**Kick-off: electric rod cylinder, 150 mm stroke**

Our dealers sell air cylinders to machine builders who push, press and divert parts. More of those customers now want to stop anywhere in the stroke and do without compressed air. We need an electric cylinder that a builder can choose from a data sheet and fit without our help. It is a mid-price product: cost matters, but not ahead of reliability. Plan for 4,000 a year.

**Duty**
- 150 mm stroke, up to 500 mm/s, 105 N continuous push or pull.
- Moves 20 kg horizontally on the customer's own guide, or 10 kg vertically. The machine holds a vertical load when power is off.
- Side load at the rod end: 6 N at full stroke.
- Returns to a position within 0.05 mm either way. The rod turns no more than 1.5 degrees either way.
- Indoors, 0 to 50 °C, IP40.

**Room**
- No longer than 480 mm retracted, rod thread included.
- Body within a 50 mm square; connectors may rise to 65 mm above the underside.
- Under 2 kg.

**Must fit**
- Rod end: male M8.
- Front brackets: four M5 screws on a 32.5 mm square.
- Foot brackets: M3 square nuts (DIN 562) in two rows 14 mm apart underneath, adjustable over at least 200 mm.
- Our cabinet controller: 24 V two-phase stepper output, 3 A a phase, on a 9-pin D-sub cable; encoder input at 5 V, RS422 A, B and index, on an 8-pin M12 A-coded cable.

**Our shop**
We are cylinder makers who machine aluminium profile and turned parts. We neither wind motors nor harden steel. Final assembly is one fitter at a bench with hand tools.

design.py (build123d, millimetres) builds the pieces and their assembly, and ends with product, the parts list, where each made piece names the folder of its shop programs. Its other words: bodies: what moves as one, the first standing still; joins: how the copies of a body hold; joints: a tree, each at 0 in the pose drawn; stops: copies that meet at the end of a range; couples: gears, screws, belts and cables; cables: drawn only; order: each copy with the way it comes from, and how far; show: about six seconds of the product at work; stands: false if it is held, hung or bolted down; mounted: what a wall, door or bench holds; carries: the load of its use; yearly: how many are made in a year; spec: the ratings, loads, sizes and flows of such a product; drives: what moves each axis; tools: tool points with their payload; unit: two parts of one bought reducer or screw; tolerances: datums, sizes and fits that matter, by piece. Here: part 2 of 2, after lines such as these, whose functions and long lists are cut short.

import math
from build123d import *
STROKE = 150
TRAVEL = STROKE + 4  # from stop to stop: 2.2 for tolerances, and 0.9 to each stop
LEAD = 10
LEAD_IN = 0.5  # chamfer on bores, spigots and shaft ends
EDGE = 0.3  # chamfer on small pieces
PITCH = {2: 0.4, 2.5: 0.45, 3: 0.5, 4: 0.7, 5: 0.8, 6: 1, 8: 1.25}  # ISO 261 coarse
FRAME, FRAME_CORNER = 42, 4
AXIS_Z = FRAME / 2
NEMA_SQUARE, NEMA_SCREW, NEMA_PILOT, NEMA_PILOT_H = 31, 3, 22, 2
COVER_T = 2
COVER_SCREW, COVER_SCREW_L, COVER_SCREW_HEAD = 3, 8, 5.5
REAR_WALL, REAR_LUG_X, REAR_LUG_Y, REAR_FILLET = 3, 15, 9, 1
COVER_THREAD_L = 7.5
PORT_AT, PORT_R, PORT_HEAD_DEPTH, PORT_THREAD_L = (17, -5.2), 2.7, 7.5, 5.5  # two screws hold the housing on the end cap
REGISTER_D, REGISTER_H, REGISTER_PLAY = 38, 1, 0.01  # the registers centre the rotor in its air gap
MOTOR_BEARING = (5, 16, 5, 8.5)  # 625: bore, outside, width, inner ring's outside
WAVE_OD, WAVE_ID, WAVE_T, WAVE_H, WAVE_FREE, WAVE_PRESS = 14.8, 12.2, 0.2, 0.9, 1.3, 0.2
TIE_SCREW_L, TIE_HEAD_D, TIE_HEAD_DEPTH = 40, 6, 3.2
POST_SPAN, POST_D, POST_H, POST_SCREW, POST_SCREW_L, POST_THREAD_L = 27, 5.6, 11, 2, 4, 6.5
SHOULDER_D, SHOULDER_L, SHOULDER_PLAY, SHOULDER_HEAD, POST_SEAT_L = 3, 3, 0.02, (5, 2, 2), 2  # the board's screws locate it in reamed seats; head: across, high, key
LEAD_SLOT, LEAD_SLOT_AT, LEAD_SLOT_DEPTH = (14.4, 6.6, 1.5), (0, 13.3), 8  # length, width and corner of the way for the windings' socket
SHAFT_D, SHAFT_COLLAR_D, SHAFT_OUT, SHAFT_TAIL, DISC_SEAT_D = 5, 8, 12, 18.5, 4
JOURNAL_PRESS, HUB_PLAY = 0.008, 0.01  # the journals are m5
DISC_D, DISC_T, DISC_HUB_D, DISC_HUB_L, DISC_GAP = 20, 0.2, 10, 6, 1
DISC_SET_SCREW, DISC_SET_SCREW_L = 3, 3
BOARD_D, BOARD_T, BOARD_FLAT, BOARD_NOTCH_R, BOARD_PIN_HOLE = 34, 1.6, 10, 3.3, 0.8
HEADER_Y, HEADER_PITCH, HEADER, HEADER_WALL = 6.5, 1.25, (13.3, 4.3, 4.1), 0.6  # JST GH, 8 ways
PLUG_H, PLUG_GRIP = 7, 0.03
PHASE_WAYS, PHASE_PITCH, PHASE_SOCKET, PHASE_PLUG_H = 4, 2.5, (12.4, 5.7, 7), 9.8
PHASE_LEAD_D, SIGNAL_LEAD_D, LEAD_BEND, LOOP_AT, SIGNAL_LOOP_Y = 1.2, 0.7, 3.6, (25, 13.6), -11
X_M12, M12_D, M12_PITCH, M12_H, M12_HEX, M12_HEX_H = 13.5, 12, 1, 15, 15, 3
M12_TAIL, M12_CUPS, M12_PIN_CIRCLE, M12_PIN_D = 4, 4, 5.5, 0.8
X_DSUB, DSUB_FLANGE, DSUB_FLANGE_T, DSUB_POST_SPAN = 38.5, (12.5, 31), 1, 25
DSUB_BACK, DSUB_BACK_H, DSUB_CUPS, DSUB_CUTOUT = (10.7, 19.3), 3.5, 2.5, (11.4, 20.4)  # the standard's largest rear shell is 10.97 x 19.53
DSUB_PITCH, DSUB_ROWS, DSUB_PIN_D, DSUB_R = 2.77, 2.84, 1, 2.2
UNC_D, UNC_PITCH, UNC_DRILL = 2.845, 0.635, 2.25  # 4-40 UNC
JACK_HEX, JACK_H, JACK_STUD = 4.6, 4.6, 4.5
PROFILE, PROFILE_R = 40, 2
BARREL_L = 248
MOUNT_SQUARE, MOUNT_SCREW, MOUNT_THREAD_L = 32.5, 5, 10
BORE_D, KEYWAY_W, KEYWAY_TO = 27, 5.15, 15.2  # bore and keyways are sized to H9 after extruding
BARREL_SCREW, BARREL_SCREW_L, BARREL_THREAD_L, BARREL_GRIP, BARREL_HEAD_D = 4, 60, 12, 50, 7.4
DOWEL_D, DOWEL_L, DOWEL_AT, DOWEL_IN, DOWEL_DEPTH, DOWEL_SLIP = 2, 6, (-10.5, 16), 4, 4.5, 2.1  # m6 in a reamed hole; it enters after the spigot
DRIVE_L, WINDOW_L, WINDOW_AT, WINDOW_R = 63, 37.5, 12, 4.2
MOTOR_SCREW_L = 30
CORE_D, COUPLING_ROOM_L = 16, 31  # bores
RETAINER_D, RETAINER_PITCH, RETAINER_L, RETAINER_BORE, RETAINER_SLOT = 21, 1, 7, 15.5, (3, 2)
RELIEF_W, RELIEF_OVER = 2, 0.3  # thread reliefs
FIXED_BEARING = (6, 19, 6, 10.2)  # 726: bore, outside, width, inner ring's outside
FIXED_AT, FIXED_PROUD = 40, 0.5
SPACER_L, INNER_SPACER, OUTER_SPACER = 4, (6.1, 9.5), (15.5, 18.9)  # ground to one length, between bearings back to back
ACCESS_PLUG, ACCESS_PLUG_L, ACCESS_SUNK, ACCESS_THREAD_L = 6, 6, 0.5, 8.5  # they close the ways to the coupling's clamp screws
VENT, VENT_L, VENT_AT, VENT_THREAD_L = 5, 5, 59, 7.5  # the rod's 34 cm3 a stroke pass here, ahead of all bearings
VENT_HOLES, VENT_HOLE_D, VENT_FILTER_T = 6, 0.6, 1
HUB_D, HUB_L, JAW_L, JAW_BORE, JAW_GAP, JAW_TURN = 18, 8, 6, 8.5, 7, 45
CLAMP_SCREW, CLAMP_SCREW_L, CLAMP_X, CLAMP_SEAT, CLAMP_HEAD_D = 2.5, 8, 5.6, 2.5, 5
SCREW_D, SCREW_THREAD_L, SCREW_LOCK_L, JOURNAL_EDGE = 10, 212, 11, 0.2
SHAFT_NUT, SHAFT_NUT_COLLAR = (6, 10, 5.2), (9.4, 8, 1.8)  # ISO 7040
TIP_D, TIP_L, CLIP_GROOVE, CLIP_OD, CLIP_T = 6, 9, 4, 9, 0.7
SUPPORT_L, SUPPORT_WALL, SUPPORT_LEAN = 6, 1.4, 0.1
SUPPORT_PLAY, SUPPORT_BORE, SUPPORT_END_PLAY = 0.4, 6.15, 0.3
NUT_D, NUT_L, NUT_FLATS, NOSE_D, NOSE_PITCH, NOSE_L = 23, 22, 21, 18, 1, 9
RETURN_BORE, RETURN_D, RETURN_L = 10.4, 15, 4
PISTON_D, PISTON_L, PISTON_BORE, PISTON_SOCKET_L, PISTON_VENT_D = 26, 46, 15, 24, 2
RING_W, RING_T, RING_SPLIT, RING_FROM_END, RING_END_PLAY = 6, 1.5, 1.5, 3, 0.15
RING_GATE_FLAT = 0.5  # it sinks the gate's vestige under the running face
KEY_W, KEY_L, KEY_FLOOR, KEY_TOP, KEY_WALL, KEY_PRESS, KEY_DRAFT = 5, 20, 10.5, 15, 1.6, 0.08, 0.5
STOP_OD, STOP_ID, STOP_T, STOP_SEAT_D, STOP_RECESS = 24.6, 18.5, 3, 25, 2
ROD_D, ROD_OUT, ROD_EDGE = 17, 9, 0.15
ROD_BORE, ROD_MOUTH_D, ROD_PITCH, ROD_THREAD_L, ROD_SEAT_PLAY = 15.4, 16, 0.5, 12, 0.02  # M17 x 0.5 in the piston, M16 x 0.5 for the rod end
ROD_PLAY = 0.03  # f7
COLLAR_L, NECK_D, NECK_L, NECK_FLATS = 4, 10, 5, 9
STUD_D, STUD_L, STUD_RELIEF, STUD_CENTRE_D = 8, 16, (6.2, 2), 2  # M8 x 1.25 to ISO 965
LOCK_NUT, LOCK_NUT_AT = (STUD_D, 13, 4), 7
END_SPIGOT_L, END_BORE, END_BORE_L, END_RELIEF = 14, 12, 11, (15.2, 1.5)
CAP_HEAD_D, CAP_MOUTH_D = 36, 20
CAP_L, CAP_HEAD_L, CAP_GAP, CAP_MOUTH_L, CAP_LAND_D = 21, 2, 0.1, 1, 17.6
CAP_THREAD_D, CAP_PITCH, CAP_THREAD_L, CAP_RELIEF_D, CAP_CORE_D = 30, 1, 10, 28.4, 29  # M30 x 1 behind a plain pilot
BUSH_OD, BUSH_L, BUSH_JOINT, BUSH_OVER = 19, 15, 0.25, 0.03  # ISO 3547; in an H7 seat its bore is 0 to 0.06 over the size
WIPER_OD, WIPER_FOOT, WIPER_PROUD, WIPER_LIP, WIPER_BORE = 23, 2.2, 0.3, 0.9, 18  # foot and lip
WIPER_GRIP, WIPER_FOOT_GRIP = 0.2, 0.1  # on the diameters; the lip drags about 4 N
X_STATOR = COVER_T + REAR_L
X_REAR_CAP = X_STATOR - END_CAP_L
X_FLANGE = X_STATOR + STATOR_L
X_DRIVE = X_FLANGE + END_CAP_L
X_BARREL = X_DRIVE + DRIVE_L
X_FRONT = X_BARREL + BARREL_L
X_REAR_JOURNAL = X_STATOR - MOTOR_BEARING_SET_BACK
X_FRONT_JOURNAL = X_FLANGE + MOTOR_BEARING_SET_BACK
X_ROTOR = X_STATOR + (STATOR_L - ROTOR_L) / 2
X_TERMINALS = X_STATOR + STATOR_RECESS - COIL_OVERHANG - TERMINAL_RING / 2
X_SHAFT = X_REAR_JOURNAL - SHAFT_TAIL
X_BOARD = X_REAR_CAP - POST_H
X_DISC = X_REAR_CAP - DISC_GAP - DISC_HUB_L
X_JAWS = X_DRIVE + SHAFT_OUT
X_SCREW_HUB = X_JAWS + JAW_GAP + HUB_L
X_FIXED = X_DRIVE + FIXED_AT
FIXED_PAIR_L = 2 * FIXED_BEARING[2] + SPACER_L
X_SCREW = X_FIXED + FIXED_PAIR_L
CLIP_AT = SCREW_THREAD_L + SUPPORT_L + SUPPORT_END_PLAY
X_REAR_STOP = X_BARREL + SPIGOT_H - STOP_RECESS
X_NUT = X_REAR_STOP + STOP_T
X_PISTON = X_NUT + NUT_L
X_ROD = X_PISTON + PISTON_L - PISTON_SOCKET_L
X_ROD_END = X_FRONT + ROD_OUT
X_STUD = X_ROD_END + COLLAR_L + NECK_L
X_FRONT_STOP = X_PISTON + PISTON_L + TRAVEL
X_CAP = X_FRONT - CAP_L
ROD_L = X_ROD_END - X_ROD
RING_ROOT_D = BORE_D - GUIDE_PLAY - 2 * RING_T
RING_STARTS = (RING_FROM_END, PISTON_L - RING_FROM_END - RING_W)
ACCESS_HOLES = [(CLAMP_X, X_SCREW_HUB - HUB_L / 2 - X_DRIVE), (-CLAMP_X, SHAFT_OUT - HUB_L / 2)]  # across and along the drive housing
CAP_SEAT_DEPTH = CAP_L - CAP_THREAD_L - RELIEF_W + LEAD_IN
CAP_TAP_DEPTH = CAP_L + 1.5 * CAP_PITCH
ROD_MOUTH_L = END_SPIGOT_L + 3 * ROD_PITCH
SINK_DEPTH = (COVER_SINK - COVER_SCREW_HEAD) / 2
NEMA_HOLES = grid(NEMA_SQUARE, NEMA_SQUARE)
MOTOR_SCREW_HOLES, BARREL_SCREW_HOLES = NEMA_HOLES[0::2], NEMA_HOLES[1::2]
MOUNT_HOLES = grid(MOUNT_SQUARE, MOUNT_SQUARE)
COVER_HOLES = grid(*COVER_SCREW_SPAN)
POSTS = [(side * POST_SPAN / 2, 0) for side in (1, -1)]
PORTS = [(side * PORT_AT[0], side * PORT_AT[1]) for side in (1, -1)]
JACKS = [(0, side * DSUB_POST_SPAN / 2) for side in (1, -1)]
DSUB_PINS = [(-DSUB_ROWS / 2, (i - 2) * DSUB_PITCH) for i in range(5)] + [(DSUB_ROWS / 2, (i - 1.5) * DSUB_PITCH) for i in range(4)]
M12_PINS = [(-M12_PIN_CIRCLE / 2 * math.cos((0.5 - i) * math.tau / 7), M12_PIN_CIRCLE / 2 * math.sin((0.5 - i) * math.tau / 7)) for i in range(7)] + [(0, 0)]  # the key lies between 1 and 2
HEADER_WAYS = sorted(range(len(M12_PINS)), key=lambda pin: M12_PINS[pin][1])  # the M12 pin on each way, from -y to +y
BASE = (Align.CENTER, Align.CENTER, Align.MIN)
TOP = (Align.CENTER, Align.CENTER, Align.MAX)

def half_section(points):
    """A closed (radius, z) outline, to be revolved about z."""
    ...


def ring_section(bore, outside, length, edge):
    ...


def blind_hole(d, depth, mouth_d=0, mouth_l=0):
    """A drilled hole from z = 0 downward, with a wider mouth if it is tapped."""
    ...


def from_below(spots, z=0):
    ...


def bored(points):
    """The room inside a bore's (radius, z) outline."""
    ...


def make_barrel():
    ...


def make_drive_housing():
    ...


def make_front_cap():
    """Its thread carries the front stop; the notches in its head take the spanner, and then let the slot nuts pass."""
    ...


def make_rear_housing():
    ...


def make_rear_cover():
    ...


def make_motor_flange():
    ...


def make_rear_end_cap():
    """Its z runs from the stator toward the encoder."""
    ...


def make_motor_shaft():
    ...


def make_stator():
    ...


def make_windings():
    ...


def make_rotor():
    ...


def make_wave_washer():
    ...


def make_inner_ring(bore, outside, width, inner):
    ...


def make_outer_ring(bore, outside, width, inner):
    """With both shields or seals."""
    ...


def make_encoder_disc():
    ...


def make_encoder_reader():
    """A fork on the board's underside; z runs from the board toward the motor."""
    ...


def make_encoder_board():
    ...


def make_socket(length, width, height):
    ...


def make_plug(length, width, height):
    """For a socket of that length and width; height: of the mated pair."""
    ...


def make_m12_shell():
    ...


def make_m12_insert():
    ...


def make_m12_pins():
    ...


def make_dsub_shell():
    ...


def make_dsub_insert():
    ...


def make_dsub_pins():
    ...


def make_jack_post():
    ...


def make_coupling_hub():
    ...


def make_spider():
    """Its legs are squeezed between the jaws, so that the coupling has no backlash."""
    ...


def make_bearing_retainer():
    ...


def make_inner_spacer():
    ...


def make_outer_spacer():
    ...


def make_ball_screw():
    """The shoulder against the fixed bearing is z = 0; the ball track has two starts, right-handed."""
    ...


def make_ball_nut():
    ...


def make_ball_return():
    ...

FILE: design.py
def make_tip_support():
    """Hub, web and rim; it floats on the screw's tip, and air passes in its play."""
    outside = ROD_BORE - SUPPORT_PLAY
    hub, rim, depth = SUPPORT_BORE / 2 + SUPPORT_WALL, outside / 2 - SUPPORT_WALL, (SUPPORT_L - SUPPORT_WALL) / 2
    with BuildPart() as support:
        revolve(ring_section(SUPPORT_BORE, outside, SUPPORT_L, LEAD_IN), Axis.Z)
        for face, floor in ((0, depth), (SUPPORT_L, SUPPORT_L - depth)):
            with BuildSketch(Plane.XZ) as recess:
                Polygon((hub, face), (rim, face), (rim - SUPPORT_LEAN, floor), (hub + SUPPORT_LEAN, floor), align=None)
                fillet([v for v in recess.vertices() if abs(v.Y - floor) < EDGE], EDGE)
            revolve(axis=Axis.Z, mode=Mode.SUBTRACT)
    return support.part


def make_piston():
    """The ball nut is screwed into its rear end and the rod into its front end, both with thread lock."""
    r, socket = PISTON_D / 2, PISTON_L - PISTON_SOCKET_L
    nose, rod, seat, relief = NOSE_D / 2, ROD_D / 2, (ROD_D + ROD_SEAT_PLAY) / 2, RELIEF_OVER / 2
    with BuildPart() as piston:
        revolve(bored([(r - LEAD_IN, 0), (r, LEAD_IN), (r, PISTON_L - LEAD_IN), (r - LEAD_IN, PISTON_L)]), Axis.Z)
        revolve(bored([(nose + EDGE, 0), (nose, EDGE), (nose, NOSE_L), (nose + relief, NOSE_L), (nose + relief, NOSE_L + RELIEF_W), (PISTON_BORE / 2, NOSE_L + RELIEF_W),
                       (PISTON_BORE / 2, socket), (rod + relief, socket), (rod + relief, socket + RELIEF_W), (rod, socket + RELIEF_W), (rod, socket + ROD_THREAD_L - 1),
                       (seat, socket + ROD_THREAD_L - 1), (seat, PISTON_L - LEAD_IN), (seat + LEAD_IN, PISTON_L)]), Axis.Z, mode=Mode.SUBTRACT)
        for start in RING_STARTS:
            with BuildSketch(Plane.XY.offset(start - RING_END_PLAY)):
                Circle(r)
                Circle(RING_ROOT_D / 2, mode=Mode.SUBTRACT)
            extrude(amount=RING_W + 2 * RING_END_PLAY, mode=Mode.SUBTRACT)
        for side in (1, -1):
            with BuildSketch(Plane((side * KEY_FLOOR, 0, PISTON_L / 2), x_dir=(0, 0, 1), z_dir=(side, 0, 0))):
                SlotOverall(KEY_L - KEY_PRESS, KEY_W - KEY_PRESS)
            extrude(amount=r - KEY_FLOOR, mode=Mode.SUBTRACT)
        with Locations(Location((0, 0, NOSE_L + RELIEF_W), (0, 90, 0))):  # the rod breathes here, past the ball nut
            Hole(PISTON_VENT_D / 2)
    return piston.part


def make_guide_ring():
    with BuildPart() as ring:
        revolve(ring_section(RING_ROOT_D, RING_ROOT_D + 2 * RING_T, RING_W, EDGE), Axis.Z)
        Box(RING_SPLIT, BORE_D, RING_W, align=(Align.CENTER, Align.MIN, Align.MIN), mode=Mode.SUBTRACT)
        with Locations((RING_ROOT_D / 2 + RING_T - RING_GATE_FLAT, 0, 0)):
            Box(RING_T, BORE_D, RING_W, align=(Align.MIN, Align.CENTER, Align.MIN), mode=Mode.SUBTRACT)
    return ring.part


def make_guide_key():
    """Its straight foot is pressed into the piston; its round ends and chamfered top find the keyway."""
    height, foot = KEY_TOP - KEY_FLOOR, PISTON_D / 2 - KEY_FLOOR
    with BuildPart() as key:
        with BuildSketch():
            SlotOverall(KEY_L, KEY_W)
        extrude(amount=foot)
        extrude(key.faces().sort_by(Axis.Z)[-1], height - foot, taper=KEY_DRAFT)
        chamfer(key.edges().group_by(Axis.Z)[-1], LEAD_IN)
        chamfer(key.edges().group_by(Axis.Z)[0], EDGE)
        with BuildSketch():
            SlotOverall(KEY_L - 2 * KEY_WALL, KEY_W - 2 * KEY_WALL)
        extrude(amount=height - KEY_WALL, taper=2 * KEY_DRAFT, mode=Mode.SUBTRACT)
    return key.part


def make_stop_ring():
    with BuildPart() as ring:
        Cylinder(STOP_OD / 2, STOP_T, align=BASE)
        Hole(STOP_ID / 2)
    return ring.part


def make_piston_rod():
    """Over the rod end's fine thread it keeps 25 mm2 of section: 11 MPa at the drive's peak."""
    thread, ground, mouth = ROD_D / 2, (ROD_D - ROD_PLAY) / 2, ROD_L - ROD_MOUTH_L
    with BuildPart() as rod:
        revolve(bored([(thread - EDGE, 0), (thread, EDGE), (thread, ROD_THREAD_L), (ground, ROD_THREAD_L),
                       (ground, ROD_L - ROD_EDGE), (ground - ROD_EDGE, ROD_L)]), Axis.Z)
        revolve(bored([(ROD_BORE / 2, 0), (ROD_BORE / 2, mouth), (ROD_MOUTH_D / 2, mouth), (ROD_MOUTH_D / 2, ROD_L)]), Axis.Z, mode=Mode.SUBTRACT)
    return rod.part


def make_rod_end():
    """The face against the tube's end is z = 0."""
    spigot, collar, neck, stud = ROD_MOUTH_D / 2, ROD_D / 2 - 0.05, NECK_D / 2, STUD_D / 2
    shoulder, relief, undercut = COLLAR_L + NECK_L, STUD_RELIEF[0] / 2, END_RELIEF[0] / 2
    tip, thread_depth = shoulder + STUD_L, stud - relief
    with BuildPart() as end:
        revolve(bored([(spigot - LEAD_IN, -END_SPIGOT_L), (spigot, LEAD_IN - END_SPIGOT_L), (spigot, -END_RELIEF[1]), (undercut, -END_RELIEF[1]), (undercut, 0),
                       (collar - ROD_EDGE, 0), (collar, ROD_EDGE), (collar, COLLAR_L - LEAD_IN),
                       (collar - LEAD_IN, COLLAR_L), (neck, COLLAR_L), (neck, shoulder - EDGE), (neck - EDGE, shoulder), (relief, shoulder), (relief, shoulder + STUD_RELIEF[1]),
                       (stud, shoulder + STUD_RELIEF[1]), (stud, tip - thread_depth), (relief, tip)]), Axis.Z)
        with Locations((0, 0, tip)):
            Cone(0, STUD_CENTRE_D / 2, STUD_CENTRE_D / 2, align=TOP, mode=Mode.SUBTRACT)
        with Locations(*from_below([(0, 0)], -END_SPIGOT_L)):
            add(blind_hole(END_BORE, END_BORE_L), mode=Mode.SUBTRACT)
        with Locations(*[(side * (NECK_FLATS / 2 + 1), 0, COLLAR_L) for side in (1, -1)]):
            Box(2, NECK_D, NECK_L, align=BASE, mode=Mode.SUBTRACT)
    return end.part


def make_rod_bush():
    with BuildPart() as bush:
        revolve(ring_section(ROD_D + BUSH_OVER, BUSH_OD, BUSH_L, 0.2), Axis.Z)
        Box(BUSH_OD, BUSH_JOINT, BUSH_L, align=(Align.MIN, Align.CENTER, Align.MIN), mode=Mode.SUBTRACT)
    return bush.part


def make_wiper():
    """Foot and lip are drawn into the groove and the rod that they grip; the lip stands free of the cap."""
    foot, lip, top = (WIPER_OD + WIPER_FOOT_GRIP) / 2, (ROD_D - WIPER_GRIP) / 2, WIPER_FOOT + CAP_MOUTH_L + WIPER_PROUD
    with BuildPart() as wiper:
        revolve(half_section([(WIPER_BORE / 2, 0), (foot, 0), (foot, WIPER_FOOT), (CAP_MOUTH_D / 2, WIPER_FOOT), (lip + WIPER_LIP, top),
                              (lip, top), (lip, top - EDGE), (WIPER_BORE / 2, WIPER_FOOT - 2 * EDGE)]), Axis.Z)
    return wiper.part


# Standard fasteners

CAP_HEADS = {2.5: (4.5, 2), 3: (5.5, 2.5), 4: (7, 3)}  # ISO 4762: head, key


def shank_points(d, length):
    return [(0.38 * d, -length), (d / 2, 0.12 * d - length), (d / 2, 0)]


def make_cap_screw(d, length):
    head, key = CAP_HEADS[d]
    with BuildPart() as screw:
        revolve(bored([*shank_points(d, length), (head / 2, 0), (head / 2, 0.9 * d), (0.45 * head, d)]), Axis.Z)
        with BuildSketch(Plane.XY.offset(d)):
            RegularPolygon(key / 2, 6, major_radius=False)
        extrude(amount=-0.55 * d, mode=Mode.SUBTRACT)
    return screw.part


def make_set_screw(d, length):
    with BuildPart() as screw:
        revolve(bored(shank_points(d, length)), Axis.Z)
        with BuildSketch():
            RegularPolygon(d / 4, 6, major_radius=False)
        extrude(amount=-0.39 * length, mode=Mode.SUBTRACT)
    return screw.part


def make_board_screw():
    head, height, key = SHOULDER_HEAD
    shoulder = (SHOULDER_D - SHOULDER_PLAY) / 2
    with BuildPart() as screw:
        revolve(bored([*[(r, z - SHOULDER_L) for r, z in shank_points(POST_SCREW, POST_SCREW_L)], (shoulder - EDGE, -SHOULDER_L), (shoulder, EDGE - SHOULDER_L),
                       (shoulder, 0), (head / 2, 0), (head / 2, height - EDGE), (head / 2 - EDGE, height)]), Axis.Z)
        with BuildSketch(Plane.XY.offset(height)):
            RegularPolygon(key / 2, 6, major_radius=False)
        extrude(amount=-0.7 * height, mode=Mode.SUBTRACT)
    return screw.part


def make_vent_plug():
    with BuildPart() as plug:
        revolve(bored(shank_points(VENT, VENT_L)), Axis.Z)
        with BuildSketch():
            RegularPolygon(0.3 * VENT, 6, major_radius=False)
        extrude(amount=VENT_FILTER_T - VENT_L, mode=Mode.SUBTRACT)
        with PolarLocations(VENT / 5, VENT_HOLES):
            Hole(VENT_HOLE_D / 2)
    return plug.part


def make_cover_screw():
    r, head = COVER_SCREW / 2, COVER_SCREW_HEAD / 2
    with BuildPart() as screw:
        revolve(bored([*shank_points(COVER_SCREW, COVER_SCREW_L)[:2], (r, r - head), (head, 0)]), Axis.Z)
        for plane in (Plane.XZ, Plane.YZ):  # cross recess
            with BuildSketch(plane):
                Polygon((-r, 0), (-0.5, -1.6), (0.5, -1.6), (r, 0), align=None)
            extrude(amount=0.45, both=True, mode=Mode.SUBTRACT)
        with BuildSketch():
            RegularPolygon(0.8 * r, 4)
        extrude(amount=-1.6, taper=15, mode=Mode.SUBTRACT)
    return screw.part


def make_hex_nut(d, flats, height):
    corner = flats / math.sqrt(3)
    with BuildPart() as nut:
        with BuildSketch():
            RegularPolygon(flats / 2, 6, major_radius=False)
        extrude(amount=height)
        revolve(bored([(flats / 2 - 0.05, 0), (corner + 0.05, 0.1 * d), (corner + 0.05, height - 0.1 * d), (flats / 2 - 0.05, height)]), Axis.Z, mode=Mode.INTERSECT)
        Hole(d / 2)
    return nut.part


def make_shaft_nut():
    foot, top, height = SHAFT_NUT_COLLAR
    with BuildPart() as nut:
        add(make_hex_nut(*SHAFT_NUT))
        with Locations((0, 0, SHAFT_NUT[2])):
            Cone(foot / 2, top / 2, height, align=BASE)
        Hole(SHAFT_NUT[0] / 2)
    return nut.part


def make_dowel():
    with BuildPart() as dowel:
        Cylinder(DOWEL_D / 2, DOWEL_L, align=BASE)
        chamfer(dowel.edges().filter_by(GeomType.CIRCLE), DOWEL_D / 10)
    return dowel.part


def make_e_clip():
    with BuildPart() as clip:
        Cylinder(CLIP_OD / 2, CLIP_T, align=BASE)
        Hole(CLIP_GROOVE / 2)
        Box(CLIP_OD, 0.8 * CLIP_GROOVE, CLIP_T, align=(Align.MIN, Align.CENTER, Align.MIN), mode=Mode.SUBTRACT)
    return clip.part


# Places

def forward(x, spot=(0, 0), turn=0):
    """On or beside the axis, with the piece's z toward the rod end."""
    return Location(Plane((x, spot[0], AXIS_Z + spot[1]), x_dir=(0, 1, 0), z_dir=(1, 0, 0))) * Rot(0, 0, turn)


def backward(x, spot=(0, 0), turn=0):
    """The same with the piece's z toward the rear cover; its y stays upward."""
    return Location(Plane((x, spot[0], AXIS_Z + spot[1]), x_dir=(0, -1, 0), z_dir=(-1, 0, 0))) * Rot(0, 0, turn)


def underneath(spot):
    """Sunk in the drive housing's underside."""
    return Location((X_DRIVE + spot[1], spot[0], AXIS_Z - PROFILE / 2 + ACCESS_SUNK), (180, 0, 0))


MOTOR_HUB_PLACE = forward(X_JAWS - HUB_L, turn=180)
SCREW_HUB_PLACE = backward(X_SCREW_HUB, turn=180)
CLAMP_PLACE = Location((CLAMP_X, CLAMP_SEAT, HUB_L / 2), (-90, 0, 0))
HEADER_PLACE, PHASE_PLACE = backward(X_BOARD - BOARD_T, (0, HEADER_Y)), backward(X_TERMINALS, LEAD_SLOT_AT)
M12_PLACE, DSUB_PLACE = Location((X_M12, 0, FRAME)), Location((X_DSUB, 0, FRAME))
MOTOR_BEARING_XS = (X_REAR_JOURNAL - MOTOR_BEARING[2], X_FRONT_JOURNAL)
FIXED_BEARING_XS = (X_FIXED, X_SCREW - FIXED_BEARING[2])

if __name__ == "__main__":
    motor_inner, motor_outer = make_inner_ring(*MOTOR_BEARING), make_outer_ring(*MOTOR_BEARING)
    fixed_inner, fixed_outer = make_inner_ring(*FIXED_BEARING), make_outer_ring(*FIXED_BEARING)
    cover_screw, tie_screw = make_cover_screw(), make_cap_screw(NEMA_SCREW, TIE_SCREW_L)
    motor_screw, barrel_screw = make_cap_screw(NEMA_SCREW, MOTOR_SCREW_L), make_cap_screw(BARREL_SCREW, BARREL_SCREW_L)
    board_screw, clamp_screw, access_plug = make_board_screw(), make_cap_screw(CLAMP_SCREW, CLAMP_SCREW_L), make_set_screw(ACCESS_PLUG, ACCESS_PLUG_L)
    jack_post, hub, inner_spacer, stop_ring = make_jack_post(), make_coupling_hub(), make_inner_spacer(), make_stop_ring()
    ball_return, guide_ring, guide_key = make_ball_return(), make_guide_ring(), make_guide_key()
    assembly = Compound(children=[
        forward(X_BARREL) * make_barrel(),  # Barrel-1
        forward(X_DRIVE) * make_drive_housing(),  # Drive housing-1
        forward(X_BARREL - DOWEL_IN, DOWEL_AT) * make_dowel(),  # Dowel-1
        *[backward(X_BARREL - BARREL_GRIP, spot) * barrel_screw for spot in BARREL_SCREW_HOLES],  # Barrel screw
        *[underneath(spot) * access_plug for spot in ACCESS_HOLES],  # Access plug
        underneath((0, VENT_AT)) * make_vent_plug(),  # Vent plug-1
        forward(X_CAP) * make_front_cap(),  # Front cap-1
        forward(X_CAP + STOP_RECESS) * make_rod_bush(),  # Rod bush-1
        forward(X_FRONT - CAP_MOUTH_L - WIPER_FOOT) * make_wiper(),  # Wiper-1
        *[forward(x) * stop_ring for x in (X_REAR_STOP, X_FRONT_STOP)],  # Stop ring
        *[forward(x) * fixed_outer for x in FIXED_BEARING_XS],  # Fixed bearing outer ring
        *[forward(x) * fixed_inner for x in FIXED_BEARING_XS],  # Fixed bearing inner ring
        forward(X_FIXED + FIXED_BEARING[2]) * make_outer_spacer(),  # Outer spacer-1
        *[forward(x) * inner_spacer for x in (X_FIXED - SPACER_L, X_FIXED + FIXED_BEARING[2])],  # Inner spacer
        forward(X_FIXED - RETAINER_L) * make_bearing_retainer(),  # Bearing retainer-1
        backward(X_FIXED - SPACER_L) * make_shaft_nut(),  # Shaft nut-1
        forward(X_SCREW) * make_ball_screw(),  # Ball screw-1
        forward(X_SCREW + SCREW_THREAD_L) * make_tip_support(),  # Tip support-1
        forward(X_SCREW + CLIP_AT) * make_e_clip(),  # Tip clip-1
        forward(X_NUT) * make_ball_nut(),  # Ball nut-1
        *[forward(x) * ball_return for x in (X_NUT, X_PISTON + NOSE_L - RETURN_L)],  # Ball return
        forward(X_PISTON) * make_piston(),  # Piston-1
        *[forward(X_PISTON + start) * guide_ring for start in RING_STARTS],  # Guide ring
        *[Location((X_PISTON + PISTON_L / 2, side * KEY_FLOOR, AXIS_Z), (-90 * side, 0, 0)) * guide_key for side in (1, -1)],  # Guide key
        forward(X_ROD) * make_piston_rod(),  # Piston rod-1
        forward(X_ROD_END) * make_rod_end(),  # Rod end-1
        forward(X_STUD + LOCK_NUT_AT, turn=90) * make_hex_nut(*LOCK_NUT),  # Lock nut-1
        *[place * hub for place in (MOTOR_HUB_PLACE, SCREW_HUB_PLACE)],  # Coupling hub
        *[place * CLAMP_PLACE * clamp_screw for place in (MOTOR_HUB_PLACE, SCREW_HUB_PLACE)],  # Clamp screw
        forward(X_JAWS + (JAW_GAP - JAW_L) / 2) * make_spider(),  # Spider-1
        forward(X_FLANGE) * make_motor_flange(),  # Motor flange-1
        *[forward(X_BARREL - WINDOW_L, spot) * motor_screw for spot in MOTOR_SCREW_HOLES],  # Motor screw
        forward(X_STATOR) * make_stator(),  # Stator-1
        forward(X_STATOR) * make_windings(),  # Windings-1
        forward(X_ROTOR) * make_rotor(),  # Rotor-1
        forward(X_SHAFT) * make_motor_shaft(),  # Motor shaft-1
        *[forward(x) * motor_outer for x in MOTOR_BEARING_XS],  # Motor bearing outer ring
        *[forward(x) * motor_inner for x in MOTOR_BEARING_XS],  # Motor bearing inner ring
        forward(MOTOR_BEARING_XS[0] - WAVE_H) * make_wave_washer(),  # Wave washer-1
        backward(X_STATOR) * make_rear_end_cap(),  # Rear end cap-1
        *[backward(X_REAR_CAP + TIE_HEAD_DEPTH, spot) * tie_screw for spot in NEMA_HOLES],  # Tie screw
        PHASE_PLACE * make_socket(*PHASE_SOCKET),  # Phase socket-1
        PHASE_PLACE * make_plug(*PHASE_SOCKET[:2], PHASE_PLUG_H),  # Phase plug-1
        forward(X_DISC) * make_encoder_disc(),  # Encoder disc-1
        Location((X_DISC + DISC_HUB_L / 2, 0, AXIS_Z + (DISC_SEAT_D - HUB_PLAY) / 2 + DISC_SET_SCREW_L)) * make_set_screw(DISC_SET_SCREW, DISC_SET_SCREW_L),  # Disc set screw-1
        forward(X_BOARD) * make_encoder_reader(),  # Encoder reader-1
        backward(X_BOARD) * make_encoder_board(),  # Encoder board-1
        *[backward(X_BOARD - BOARD_T, spot) * board_screw for spot in POSTS],  # Board screw
        HEADER_PLACE * make_socket(*HEADER),  # Board header-1
        HEADER_PLACE * make_plug(*HEADER[:2], PLUG_H),  # Lead plug-1
        forward(COVER_T) * make_rear_housing(),  # Rear housing-1
        *[backward(COVER_T + PORT_HEAD_DEPTH, spot) * tie_screw for spot in PORTS],  # Housing screw
        backward(COVER_T) * make_rear_cover(),  # Rear cover-1
        *[backward(SINK_DEPTH, spot) * cover_screw for spot in COVER_HOLES],  # Cover screw
        M12_PLACE * make_m12_shell(),  # Encoder connector shell-1
        M12_PLACE * make_m12_insert(),  # Encoder connector insert-1
        M12_PLACE * make_m12_pins(),  # Encoder connector pins-1
        DSUB_PLACE * make_dsub_shell(),  # Motor connector shell-1
        DSUB_PLACE * make_dsub_insert(),  # Motor connector insert-1
        DSUB_PLACE * make_dsub_pins(),  # Motor connector pins-1
        *[DSUB_PLACE * Location((*spot, DSUB_FLANGE_T)) * jack_post for spot in JACKS],  # Jack post
    ])


def thread(male, d, pitch, start, end):
    start, end = ([0, 0, p] if isinstance(p, (int, float)) else list(p) for p in (start, end))
    return {"male": male, "d": d, "pitch": pitch, "from": start, "to": end}


def tapped(size, spots, start, end):
    return [thread(False, size, PITCH[size], (x, y, start), (x, y, end)) for x, y in spots]


def made(folder, material, finish, **more):
    return {"folder": folder, "material": material, "finish": finish, **more}


def bought(name, material, finish, grams, **more):
    return {"bought": name, "material": material, "finish": finish, "grams": grams, **more}


def copies(name, count):
    return [f"{name}-{n + 1}" for n in range(count)]


def put(names, way=None, travel=0):
    step = {"put": [names] if isinstance(names, str) else names}
    return {**step, "from": way, "travel": travel} if way else step


def phase_lead(place, cup):
    """From the D-sub to the windings' plug, round a loop that lets the plug be mated before the housing goes on."""
    x, y, cups, side = X_DSUB + cup[0], cup[1], FRAME - DSUB_BACK_H - DSUB_CUPS, place - (PHASE_WAYS - 1) / 2
    loop_x, loop_z, plug_z = LOOP_AT[0], AXIS_Z + LOOP_AT[1], AXIS_Z + LEAD_SLOT_AT[1]
    way = [([x, y, cups], BELOW), ([x - LEAD_BEND, y, cups - LEAD_BEND], BEHIND), ([loop_x, y, loop_z - LEAD_BEND], BEHIND), ([loop_x - LEAD_BEND, y, loop_z], ABOVE),
           ([loop_x, y, loop_z + LEAD_BEND], AHEAD), ([X_BOARD, side * DSUB_PITCH, plug_z], AHEAD), ([x, side * DSUB_PITCH, plug_z], AHEAD),
           ([X_TERMINALS - PHASE_PLUG_H, side * PHASE_PITCH, plug_z], AHEAD)]
    return {"d": PHASE_LEAD_D, "finish": "red plastic", "through": [["frame", point, heading] for point, heading in way]}


def encoder_lead(place, pin):
    """From the board's plug to the M12, round a loop that serves the same end."""
    y, (pin_x, pin_y) = (place - (len(M12_PINS) - 1) / 2) * HEADER_PITCH, M12_PINS[pin]
    plug_x, plug_z, loop_z = X_BOARD - BOARD_T - PLUG_H, AXIS_Z + HEADER_Y, AXIS_Z + SIGNAL_LOOP_Y
    down, up = plug_x - LEAD_BEND, X_M12 + pin_x
    way = [([plug_x, y, plug_z], BEHIND), ([down, y, plug_z - LEAD_BEND], BELOW), ([down, y, loop_z], BELOW), ([(down + up) / 2, y, loop_z - (down - up) / 2], BEHIND),
           ([up, y, loop_z], ABOVE), ([up, pin_y, FRAME - M12_TAIL - M12_CUPS], ABOVE)]
    return {"d": SIGNAL_LEAD_D, "finish": "grey plastic", "through": [["frame", point, heading] for point, heading in way]}


AHEAD, BEHIND, ABOVE, BELOW = [1, 0, 0], [-1, 0, 0], [0, 0, 1], [0, 0, -1]
PROFILE_GREY, HOUSING_GREY, MOTOR_GREY = "#e4e4e5 anodised aluminium", "#f2f2f3 anodised aluminium", "#c8c8c9 paint"
BALL_SCREW = "rolled ball screw and nut 10 x 10, thread 212 long, ends machined, 2.5 kN"
STEPPER = "frameless hybrid stepper motor 42 x 29, two phases, 1.8 deg, 24 V 3 A, 0.5 N m, with a 4-way socket"
GROOVED = "deep groove ball bearing 625-2RS, 5 x 16 x 5"  # sealed, so that no air passes the encoder
FIXED = "angular contact ball bearing 726, 6 x 19 x 6"
M12_PLUG = "circular connector M12 A, 8 pins, male, panel, front mount, positionable, 30 V, 2 A"
DSUB_PLUG = "D-sub connector, 9 pins, male, solder cups, 125 V, 5 A"
TOP_WALL = (FRAME / 2, FRAME / 2 - REAR_WALL)
NUT_UNIT = ["Ball nut-1", *copies("Ball return", 2)]

product = {
    "name": "Electric rod cylinder, size 25, 150 mm stroke, 10 mm lead, with stepper motor and encoder",
    "yearly": 4000,
    "pieces": {
        "Barrel": made("barrel", "aluminium 6063-T6", PROFILE_GREY,
                       threads=tapped(MOUNT_SCREW, MOUNT_HOLES, BARREL_L, BARREL_L - MOUNT_THREAD_L) + tapped(BARREL_SCREW, BARREL_SCREW_HOLES, 0, BARREL_THREAD_L)
                       + [thread(False, CAP_THREAD_D, CAP_PITCH, BARREL_L - CAP_SEAT_DEPTH, BARREL_L - CAP_TAP_DEPTH)]),
        "Drive housing": made("drive_housing", "aluminium 6063-T6", HOUSING_GREY,
                              threads=[thread(False, RETAINER_D, RETAINER_PITCH, COUPLING_ROOM_L, FIXED_AT + FIXED_PROUD - RELIEF_W)]),
        "Front cap": made("front_cap", "aluminium 6061-T6", PROFILE_GREY, threads=[thread(True, CAP_THREAD_D, CAP_PITCH, 0, CAP_THREAD_L)]),
        "Wiper": made("wiper", "TPU", "black plastic"),
        "Stop ring": made("stop_ring", "rubber NBR", "black rubber"),
        "Piston rod": made("piston_rod", "stainless steel 304", "stainless steel",
                           threads=[thread(True, ROD_D, ROD_PITCH, 0, ROD_THREAD_L), thread(False, ROD_MOUTH_D, ROD_PITCH, ROD_L, ROD_L - ROD_MOUTH_L)]),
        "Rod end": made("rod_end", "stainless steel 303", "stainless steel",
                        threads=[thread(True, STUD_D, PITCH[STUD_D], COLLAR_L + NECK_L + STUD_RELIEF[1], COLLAR_L + NECK_L + STUD_L),
                                 thread(True, ROD_MOUTH_D, ROD_PITCH, -END_SPIGOT_L, -END_RELIEF[1])]),
        "Piston": made("piston", "aluminium 6061-T6", "aluminium",
                       threads=[thread(False, NOSE_D, NOSE_PITCH, 0, NOSE_L), thread(False, ROD_D, ROD_PITCH, X_ROD - X_PISTON + RELIEF_W, X_ROD - X_PISTON + ROD_THREAD_L - 1)]),
        "Guide ring": made("guide_ring", "acetal (POM)", "#ece6d0 plastic", flexible=True),
        "Guide key": made("guide_key", "acetal (POM)", "#ece6d0 plastic"),
        "Tip support": made("tip_support", "acetal (POM)", "#ece6d0 plastic"),
        "Bearing retainer": made("bearing_retainer", "free-cutting steel 11SMnPb30", "blackened steel", threads=[thread(True, RETAINER_D, RETAINER_PITCH, 0, RETAINER_L)]),
        "Inner spacer": made("inner_spacer", "free-cutting steel 11SMnPb30", "steel"),
        "Outer spacer": made("outer_spacer", "free-cutting steel 11SMnPb30", "steel"),
        "Coupling hub": made("coupling_hub", "aluminium 7075-T6", "aluminium"),
        "Spider": made("spider", "TPU", "#c8301e plastic"),
        "Motor flange": made("motor_flange", "aluminium A380", MOTOR_GREY),
        "Rear end cap": made("rear_end_cap", "aluminium A380", "aluminium"),
        "Motor shaft": made("motor_shaft", "stainless steel 303", "ground steel"),
        "Rear housing": made("rear_housing", "aluminium 6063-T6", MOTOR_GREY, threads=tapped(COVER_SCREW, COVER_HOLES, 0, COVER_THREAD_L)),
        "Rear cover": made("rear_cover", "aluminium 5052-H32", MOTOR_GREY),
        "Encoder board": made("encoder_board", "FR4", "green"),
        "Ball screw": bought(BALL_SCREW, "bearing steel", "bright steel", 127,
                             threads=[thread(True, SCREW_D, LEAD, 0, SCREW_THREAD_L), thread(True, 6, PITCH[6], X_SCREW_HUB - X_SCREW, X_SCREW_HUB - X_SCREW + SCREW_LOCK_L)]),
        "Ball nut": bought(BALL_SCREW, "bearing steel", "grey steel", 60,
                           threads=[thread(False, SCREW_D, LEAD, RETURN_L, NUT_L + NOSE_L - RETURN_L), thread(True, NOSE_D, NOSE_PITCH, NUT_L, NUT_L + NOSE_L)]),
        "Ball return": bought(BALL_SCREW, "pa66", "black plastic", 0.4),

        "Rod bush": bought(f"wrapped composite bush {ROD_D} x {BUSH_OD} x {BUSH_L}", "mild steel strip with sintered bronze and PTFE lining", "tin-plated steel", 6.4),
        "Stator": bought(STEPPER, "laminated silicon steel", MOTOR_GREY, 180),
        "Windings": bought(STEPPER, "copper", "copper", 40),
        "Phase socket": bought(STEPPER, "pa66", "#ece6d0 plastic", 0.4),
        "Phase plug": bought(f"crimp plug, {PHASE_WAYS} ways, {PHASE_PITCH} mm pitch, keyed, 4.2 A", "pa66", "white plastic", 0.5),
        "Rotor": bought(STEPPER, "toothed steel cups with neodymium magnets", "steel", 84),
        "Fixed bearing outer ring": bought(FIXED, "bearing steel", "bright steel", 5),
        "Fixed bearing inner ring": bought(FIXED, "bearing steel", "bright steel", 3),
        "Motor bearing outer ring": bought(GROOVED, "bearing steel", "bright steel", 3.1),
        "Motor bearing inner ring": bought(GROOVED, "bearing steel", "bright steel", 1.9),
        "Wave washer": bought(f"wave spring washer for bearing 625, {WAVE_OD} x {WAVE_ID} x {WAVE_T}, free height {WAVE_FREE}, 14 N at {WAVE_H}",
                              "spring steel", "bright steel", 0.1, flexible=True),
        "Encoder disc": bought(f"optical code wheel 20 mm, 500 lines and index, with hub for a {DISC_SEAT_D} mm shaft", "aluminium", "aluminium", 1.4,
                               threads=[thread(False, DISC_SET_SCREW, PITCH[DISC_SET_SCREW], (0, DISC_HUB_D / 2, DISC_HUB_L / 2), (0, DISC_SEAT_D / 2, DISC_HUB_L / 2))]),
        "Encoder reader": bought("forked optical encoder reader, A, B and index, 5 V 30 mA", "pbt", "black plastic", 1),
        "Board header": bought("board connector JST GH, 8 ways, upright, 1 A", "pa9t", "#ece6d0 plastic", 0.3),
        "Lead plug": bought("crimp plug JST GH, 8 ways, keyed, 1 A", "pbt", "white plastic", 0.3),
        "Encoder connector shell": bought(M12_PLUG, "brass, nickel plated", "nickel", 8, threads=[thread(True, M12_D, M12_PITCH, 0, -M12_TAIL)]),
        "Encoder connector insert": bought(M12_PLUG, "pa66", "black plastic", 1),
        "Encoder connector pins": bought(M12_PLUG, "brass, gold plated", "gold", 0.7),
        "Motor connector shell": bought(DSUB_PLUG, "steel, tin plated", "nickel", 3.5),
        "Motor connector insert": bought(DSUB_PLUG, "pbt", "black plastic", 1),
        "Motor connector pins": bought(DSUB_PLUG, "brass, gold plated", "gold", 0.7),
        "Jack post": bought("D-sub jack post 4-40 UNC, hexagon 4.6", "brass, nickel plated", "nickel", 0.7, threads=[thread(True, UNC_D, UNC_PITCH, 0, -JACK_STUD)]),
        "Cover screw": bought(f"countersunk cross-head screw ISO 7046 M{COVER_SCREW}x{COVER_SCREW_L}", "steel", "zinc steel", 0.45,
                              threads=[thread(True, COVER_SCREW, PITCH[COVER_SCREW], -COVER_T, -COVER_SCREW_L)]),
        "Tie screw": {"bought": f"ISO4762 M{NEMA_SCREW}x{TIE_SCREW_L}"},
        "Housing screw": {"bought": f"ISO4762 M{NEMA_SCREW}x{TIE_SCREW_L}"},
        "Motor screw": {"bought": f"ISO4762 M{NEMA_SCREW}x{MOTOR_SCREW_L}", "finish": "zinc steel"},
        "Barrel screw": {"bought": f"ISO4762 M{BARREL_SCREW}x{BARREL_SCREW_L}"},
        "Board screw": bought(f"shoulder screw {SHOULDER_D} x {SHOULDER_L}, M{POST_SCREW}, socket head", "stainless steel", "stainless steel", 0.5,
                              threads=[thread(True, POST_SCREW, PITCH[POST_SCREW], -SHOULDER_L, -SHOULDER_L - POST_SCREW_L)]),
        "Vent plug": bought(f"vent plug M{VENT} with sintered bronze filter, flush, hexagon socket", "brass", "brass", 0.5,
                            threads=[thread(True, VENT, PITCH[VENT], 0, -VENT_L)]),
        "Clamp screw": {"bought": f"ISO4762 M{CLAMP_SCREW}x{CLAMP_SCREW_L}"},
        "Disc set screw": {"bought": f"ISO4026 M{DISC_SET_SCREW}x{DISC_SET_SCREW_L}"},
        "Access plug": {"bought": f"ISO4026 M{ACCESS_PLUG}x{ACCESS_PLUG_L}"},
        "Shaft nut": {"bought": "ISO7040 M6"},
        "Lock nut": {"bought": f"ISO4035 M{STUD_D}"},  # free on the stud as delivered; it is jammed against the load's clevis
        "Dowel": {"bought": f"ISO2338 {DOWEL_D}x{DOWEL_L}"},
        "Tip clip": {"bought": f"DIN6799 {CLIP_GROOVE}"},
    },
    "tolerances": {cap: {"features": [{"at": [0, (REGISTER_D - REGISTER_PLAY) / 2, (EDGE - REGISTER_H) / 2], "size": "h6"}]} for cap in ("Motor flange", "Rear end cap")},
    "bodies": {
        "frame": ["Barrel-1"],
        "rod": ["Piston rod-1", "Rod end-1", "Lock nut-1", "Piston-1", *copies("Guide ring", 2), *copies("Guide key", 2), *NUT_UNIT],
        "spindle": ["Ball screw-1", "Tip support-1", "Tip clip-1", *copies("Fixed bearing inner ring", 2), *copies("Inner spacer", 2), "Shaft nut-1",
                    *copies("Coupling hub", 2), *copies("Clamp screw", 2), "Spider-1", "Motor shaft-1", "Rotor-1", *copies("Motor bearing inner ring", 2),
                    "Encoder disc-1", "Disc set screw-1"],
    },
    "joins": [
        ["Rod bush-1", "Front cap-1", "press"], ["Dowel-1", "Drive housing-1", "press"], *[[key, "Piston-1", "press"] for key in copies("Guide key", 2)],
        ["Stop ring-1", "Drive housing-1", "glue"], ["Stop ring-2", "Front cap-1", "glue"],
        ["Rotor-1", "Motor shaft-1", "glue"], *[[ring, "Motor shaft-1", "press"] for ring in copies("Motor bearing inner ring", 2)],
        ["Coupling hub-1", "Motor shaft-1", "clamp"], ["Coupling hub-2", "Ball screw-1", "clamp"],
        ["Encoder reader-1", "Encoder board-1", "solder"], ["Board header-1", "Encoder board-1", "solder"],
        ["Lead plug-1", "Board header-1", "press"], ["Phase plug-1", "Phase socket-1", "press"],
        ["Encoder connector insert-1", "Encoder connector shell-1", "press"],
        # Thread lock, with activator on stainless and anodised threads; all screws, the jack posts and the M12 shell go in with a medium grade too.
        ["Ball nut-1", "Piston-1", "glue"], ["Piston rod-1", "Piston-1", "glue"], ["Rod end-1", "Piston rod-1", "glue"],
        *[[copy, "Drive housing-1", "glue"] for copy in ("Bearing retainer-1", *copies("Access plug", 2), "Vent plug-1")],
        # The cap's thread bears about 30 kN; a 3 J overrun of the front stop brings about 5 kN.
        ["Front cap-1", "Barrel-1", "glue"],
    ],
    "joints": [
        {"name": "stroke", "type": "slide", "on": "frame", "moves": "rod", "at": [X_CAP + STOP_RECESS + BUSH_L / 2, 0, AXIS_Z], "axis": AHEAD, "range": [0, TRAVEL]},
        {"name": "spindle", "type": "hinge", "on": "frame", "moves": "spindle", "at": [X_FIXED + FIXED_PAIR_L / 2, 0, AXIS_Z], "axis": AHEAD},
    ],
    "stops": [{"joint": "stroke", "at": 0, "between": ["Ball nut-1", "Stop ring-1"]}, {"joint": "stroke", "at": TRAVEL, "between": ["Piston-1", "Stop ring-2"]}],
    "couples": [{"follows": "spindle", "drive": "stroke", "ratio": -360 / LEAD, "between": ["Ball screw-1", "Ball nut-1"], "unit": True}],
    # 105 N takes 0.19 N m at 90 % efficiency; the motor's 0.5 N m gives 280 N at standstill; 500 mm/s is 3,000 rpm.
    "drives": [{"joint": "stroke", "by": ["Stator-1", "Rotor-1"], "rated": 105, "peak": 280, "speed": 500, "brake": False}],
    # 20 kg horizontally, riding on a guide of its own: with the 4 kg that the turning parts add, 4 m/s2 at the rated force.
    # 10 kg vertically take 100 N, and the wiper 4 N. This version has no brake and the screw does not lock itself, so the machine
    # must hold a vertical load when the power is off. The stop rings are rated for homing only (0.2 mJ, 4 mm/s with 20 kg).
    "tools": [{"on": "Rod end-1", "at": [X_STUD + STUD_L, 0, AXIS_Z], "payload_kg": 20}],
    # Rail 24 V, 3 A a phase, from the stepper driver in the cabinet: D-sub pins 1 to 4 (5 A each), four AWG 22 leads, keyed plug (4.2 A), windings A and B.
    # Rail 5 V, 0.15 A, from the controller's encoder input: M12 pins 8 and 5, AWG 28 leads, keyed plug, encoder board and reader.
    # A, B and index go back as RS422 pairs from the board's line driver on M12 pins 1-2, 3-4 and 6-7; the shell is the shield.
    # There is no brake, fan or switch. The stop button in the cabinet brakes the axis and then cuts the driver's 24 V.
    "cables": [*[phase_lead(place, cup) for place, cup in enumerate(DSUB_PINS[:PHASE_WAYS])], *[encoder_lead(place, pin) for place, pin in enumerate(HEADER_WAYS)]],
    "order": [
        {"group": "rotor", "steps": [
            put("Motor shaft-1"), put("Rotor-1", BEHIND, 50),
            put(["Motor bearing inner ring-1", "Motor bearing outer ring-1"], BEHIND, 22),
            put(["Motor bearing inner ring-2", "Motor bearing outer ring-2"], AHEAD, 24)]},
        {"group": "board", "steps": [put("Encoder board-1"), put("Board header-1", BEHIND, 8), put("Encoder reader-1", AHEAD, 8)]},
        # Both connectors come wired to their plugs, which hang free while they are fitted.
        {"group": "housing", "steps": [
            put("Rear housing-1"), put(["Motor connector shell-1", "Motor connector insert-1", "Motor connector pins-1"], ABOVE, 10),
            put(copies("Jack post", 2), ABOVE, 10), put(["Encoder connector shell-1", "Encoder connector insert-1", "Encoder connector pins-1"], ABOVE, 12)]},
        {"group": "motor", "steps": [
            put("Motor flange-1"), put(["Stator-1", "Windings-1", "Phase socket-1"], BEHIND, 10), put("@rotor", BEHIND, 66), put("Wave washer-1", BEHIND, 16),
            put("Rear end cap-1", BEHIND, 24), put(copies("Tie screw", 4), BEHIND, 45),
            put("Encoder disc-1", BEHIND, 14), put("Disc set screw-1", ABOVE, 20), put("@board", BELOW, 36), put(copies("Board screw", 2), BEHIND, 10),
            put("Phase plug-1", BEHIND, 24), put("Lead plug-1", BEHIND, 10), put("@housing", BEHIND, 32), put(copies("Housing screw", 2), BEHIND, 50),
            put("Rear cover-1", BEHIND, 10), put(copies("Cover screw", 4), BEHIND, 12)]},
        {"group": "coupling", "steps": [put("Coupling hub-2"), put("Spider-1", BEHIND, 10), put("Coupling hub-1", BEHIND, 10)]},
        {"group": "tube", "steps": [put("Piston rod-1"), put("Rod end-1", AHEAD, 18)]},
        {"group": "piston", "steps": [
            put("Piston-1"), put("Guide ring-1", BEHIND, 12), put("Guide ring-2", AHEAD, 12), put("Guide key-1", [0, 1, 0], 10), put("Guide key-2", [0, -1, 0], 10)]},
        {"group": "screw", "steps": [put(["Ball screw-1", *NUT_UNIT]), put("@piston", AHEAD, 192), put("Tip support-1", AHEAD, 12), put("Tip clip-1", [0, -1, 0], 12)]},
        {"group": "cap", "steps": [put("Front cap-1"), put("Rod bush-1", BEHIND, 20), put("Wiper-1", AHEAD, 8), put("Stop ring-2", BEHIND, 8)]},
        put("Drive housing-1"), put("Dowel-1", AHEAD, 10), put("Stop ring-1", AHEAD, 8), put("Vent plug-1", BELOW, 10),
        # The bearing stack is built on the screw, which is held by its flats until the tube covers them.
        put(["Fixed bearing inner ring-2", "Fixed bearing outer ring-2"], BEHIND, 60), put("@screw", AHEAD, 52),
        put("Inner spacer-2", BEHIND, 54), put("Outer spacer-1", BEHIND, 54),
        put(["Fixed bearing inner ring-1", "Fixed bearing outer ring-1"], BEHIND, 50), put("Bearing retainer-1", BEHIND, 44),
        put("Inner spacer-1", BEHIND, 44), put("Shaft nut-1", BEHIND, 40), put("@tube", AHEAD, 170),
        put("@coupling", BEHIND, 30), put("Clamp screw-2", BELOW, 30), put("Access plug-1", BELOW, 10),
        put("Barrel-1", AHEAD, 286), put(copies("Barrel screw", 2), BEHIND, 76),
        # Both threads are timed to the slots: the cap is turned in until it is flush and its notches are in line, just short of seating.
        put("@cap", AHEAD, 60),
        # The motor's shaft slides into the open hub. Its screws are laid into the windows, and turned with a straight, round-shanked key through the barrel's two corner channels.
        put("@motor", BEHIND, 24),
        {"put": ["Motor screw-1"], "path": [[MOTOR_SCREW_L + 1, 0, 0], [0, 10, 10]]},
        {"put": ["Motor screw-2"], "path": [[MOTOR_SCREW_L + 1, 0, 0], [0, -10, -10]]},
        # This hub is clamped last, so that no end load stays on the motor's shaft.
        put("Clamp screw-1", BELOW, 30), put("Access plug-2", BELOW, 10),
        put("Lock nut-1", AHEAD, 12),
    ],
    "show": [{"move": {"stroke": STROKE}, "seconds": 1.6}, {"move": {"stroke": 50}, "seconds": 1.2}, {"move": {"stroke": 110}, "seconds": 1.2}, {"move": {"stroke": 0}, "seconds": 2}],
    "carries": [{"on": ["Rod end-1"], "newtons": 105, "way": BEHIND}],
    "stands": False,
    "mounted": ["Barrel-1"],
    "spec": {
        "grams": 1646, "size": [X_STUD + STUD_L, FRAME, FRAME + M12_H], "volts": 24, "ip": 40,
        "mates": [["Rod end-1", "M8"], ["Barrel-1", "M5"], ["Motor flange-1", "NEMA 17"]],
        "loads": [{"on": "Rod end-1", "newtons": 105, "way": AHEAD, "at": [X_STUD, 0, AXIS_Z]},
                  {"on": "Rod end-1", "newtons": 6, "way": BELOW, "at": [X_STUD, 0, AXIS_Z]}],  # the guide's 1 N m at full stroke
    },
}
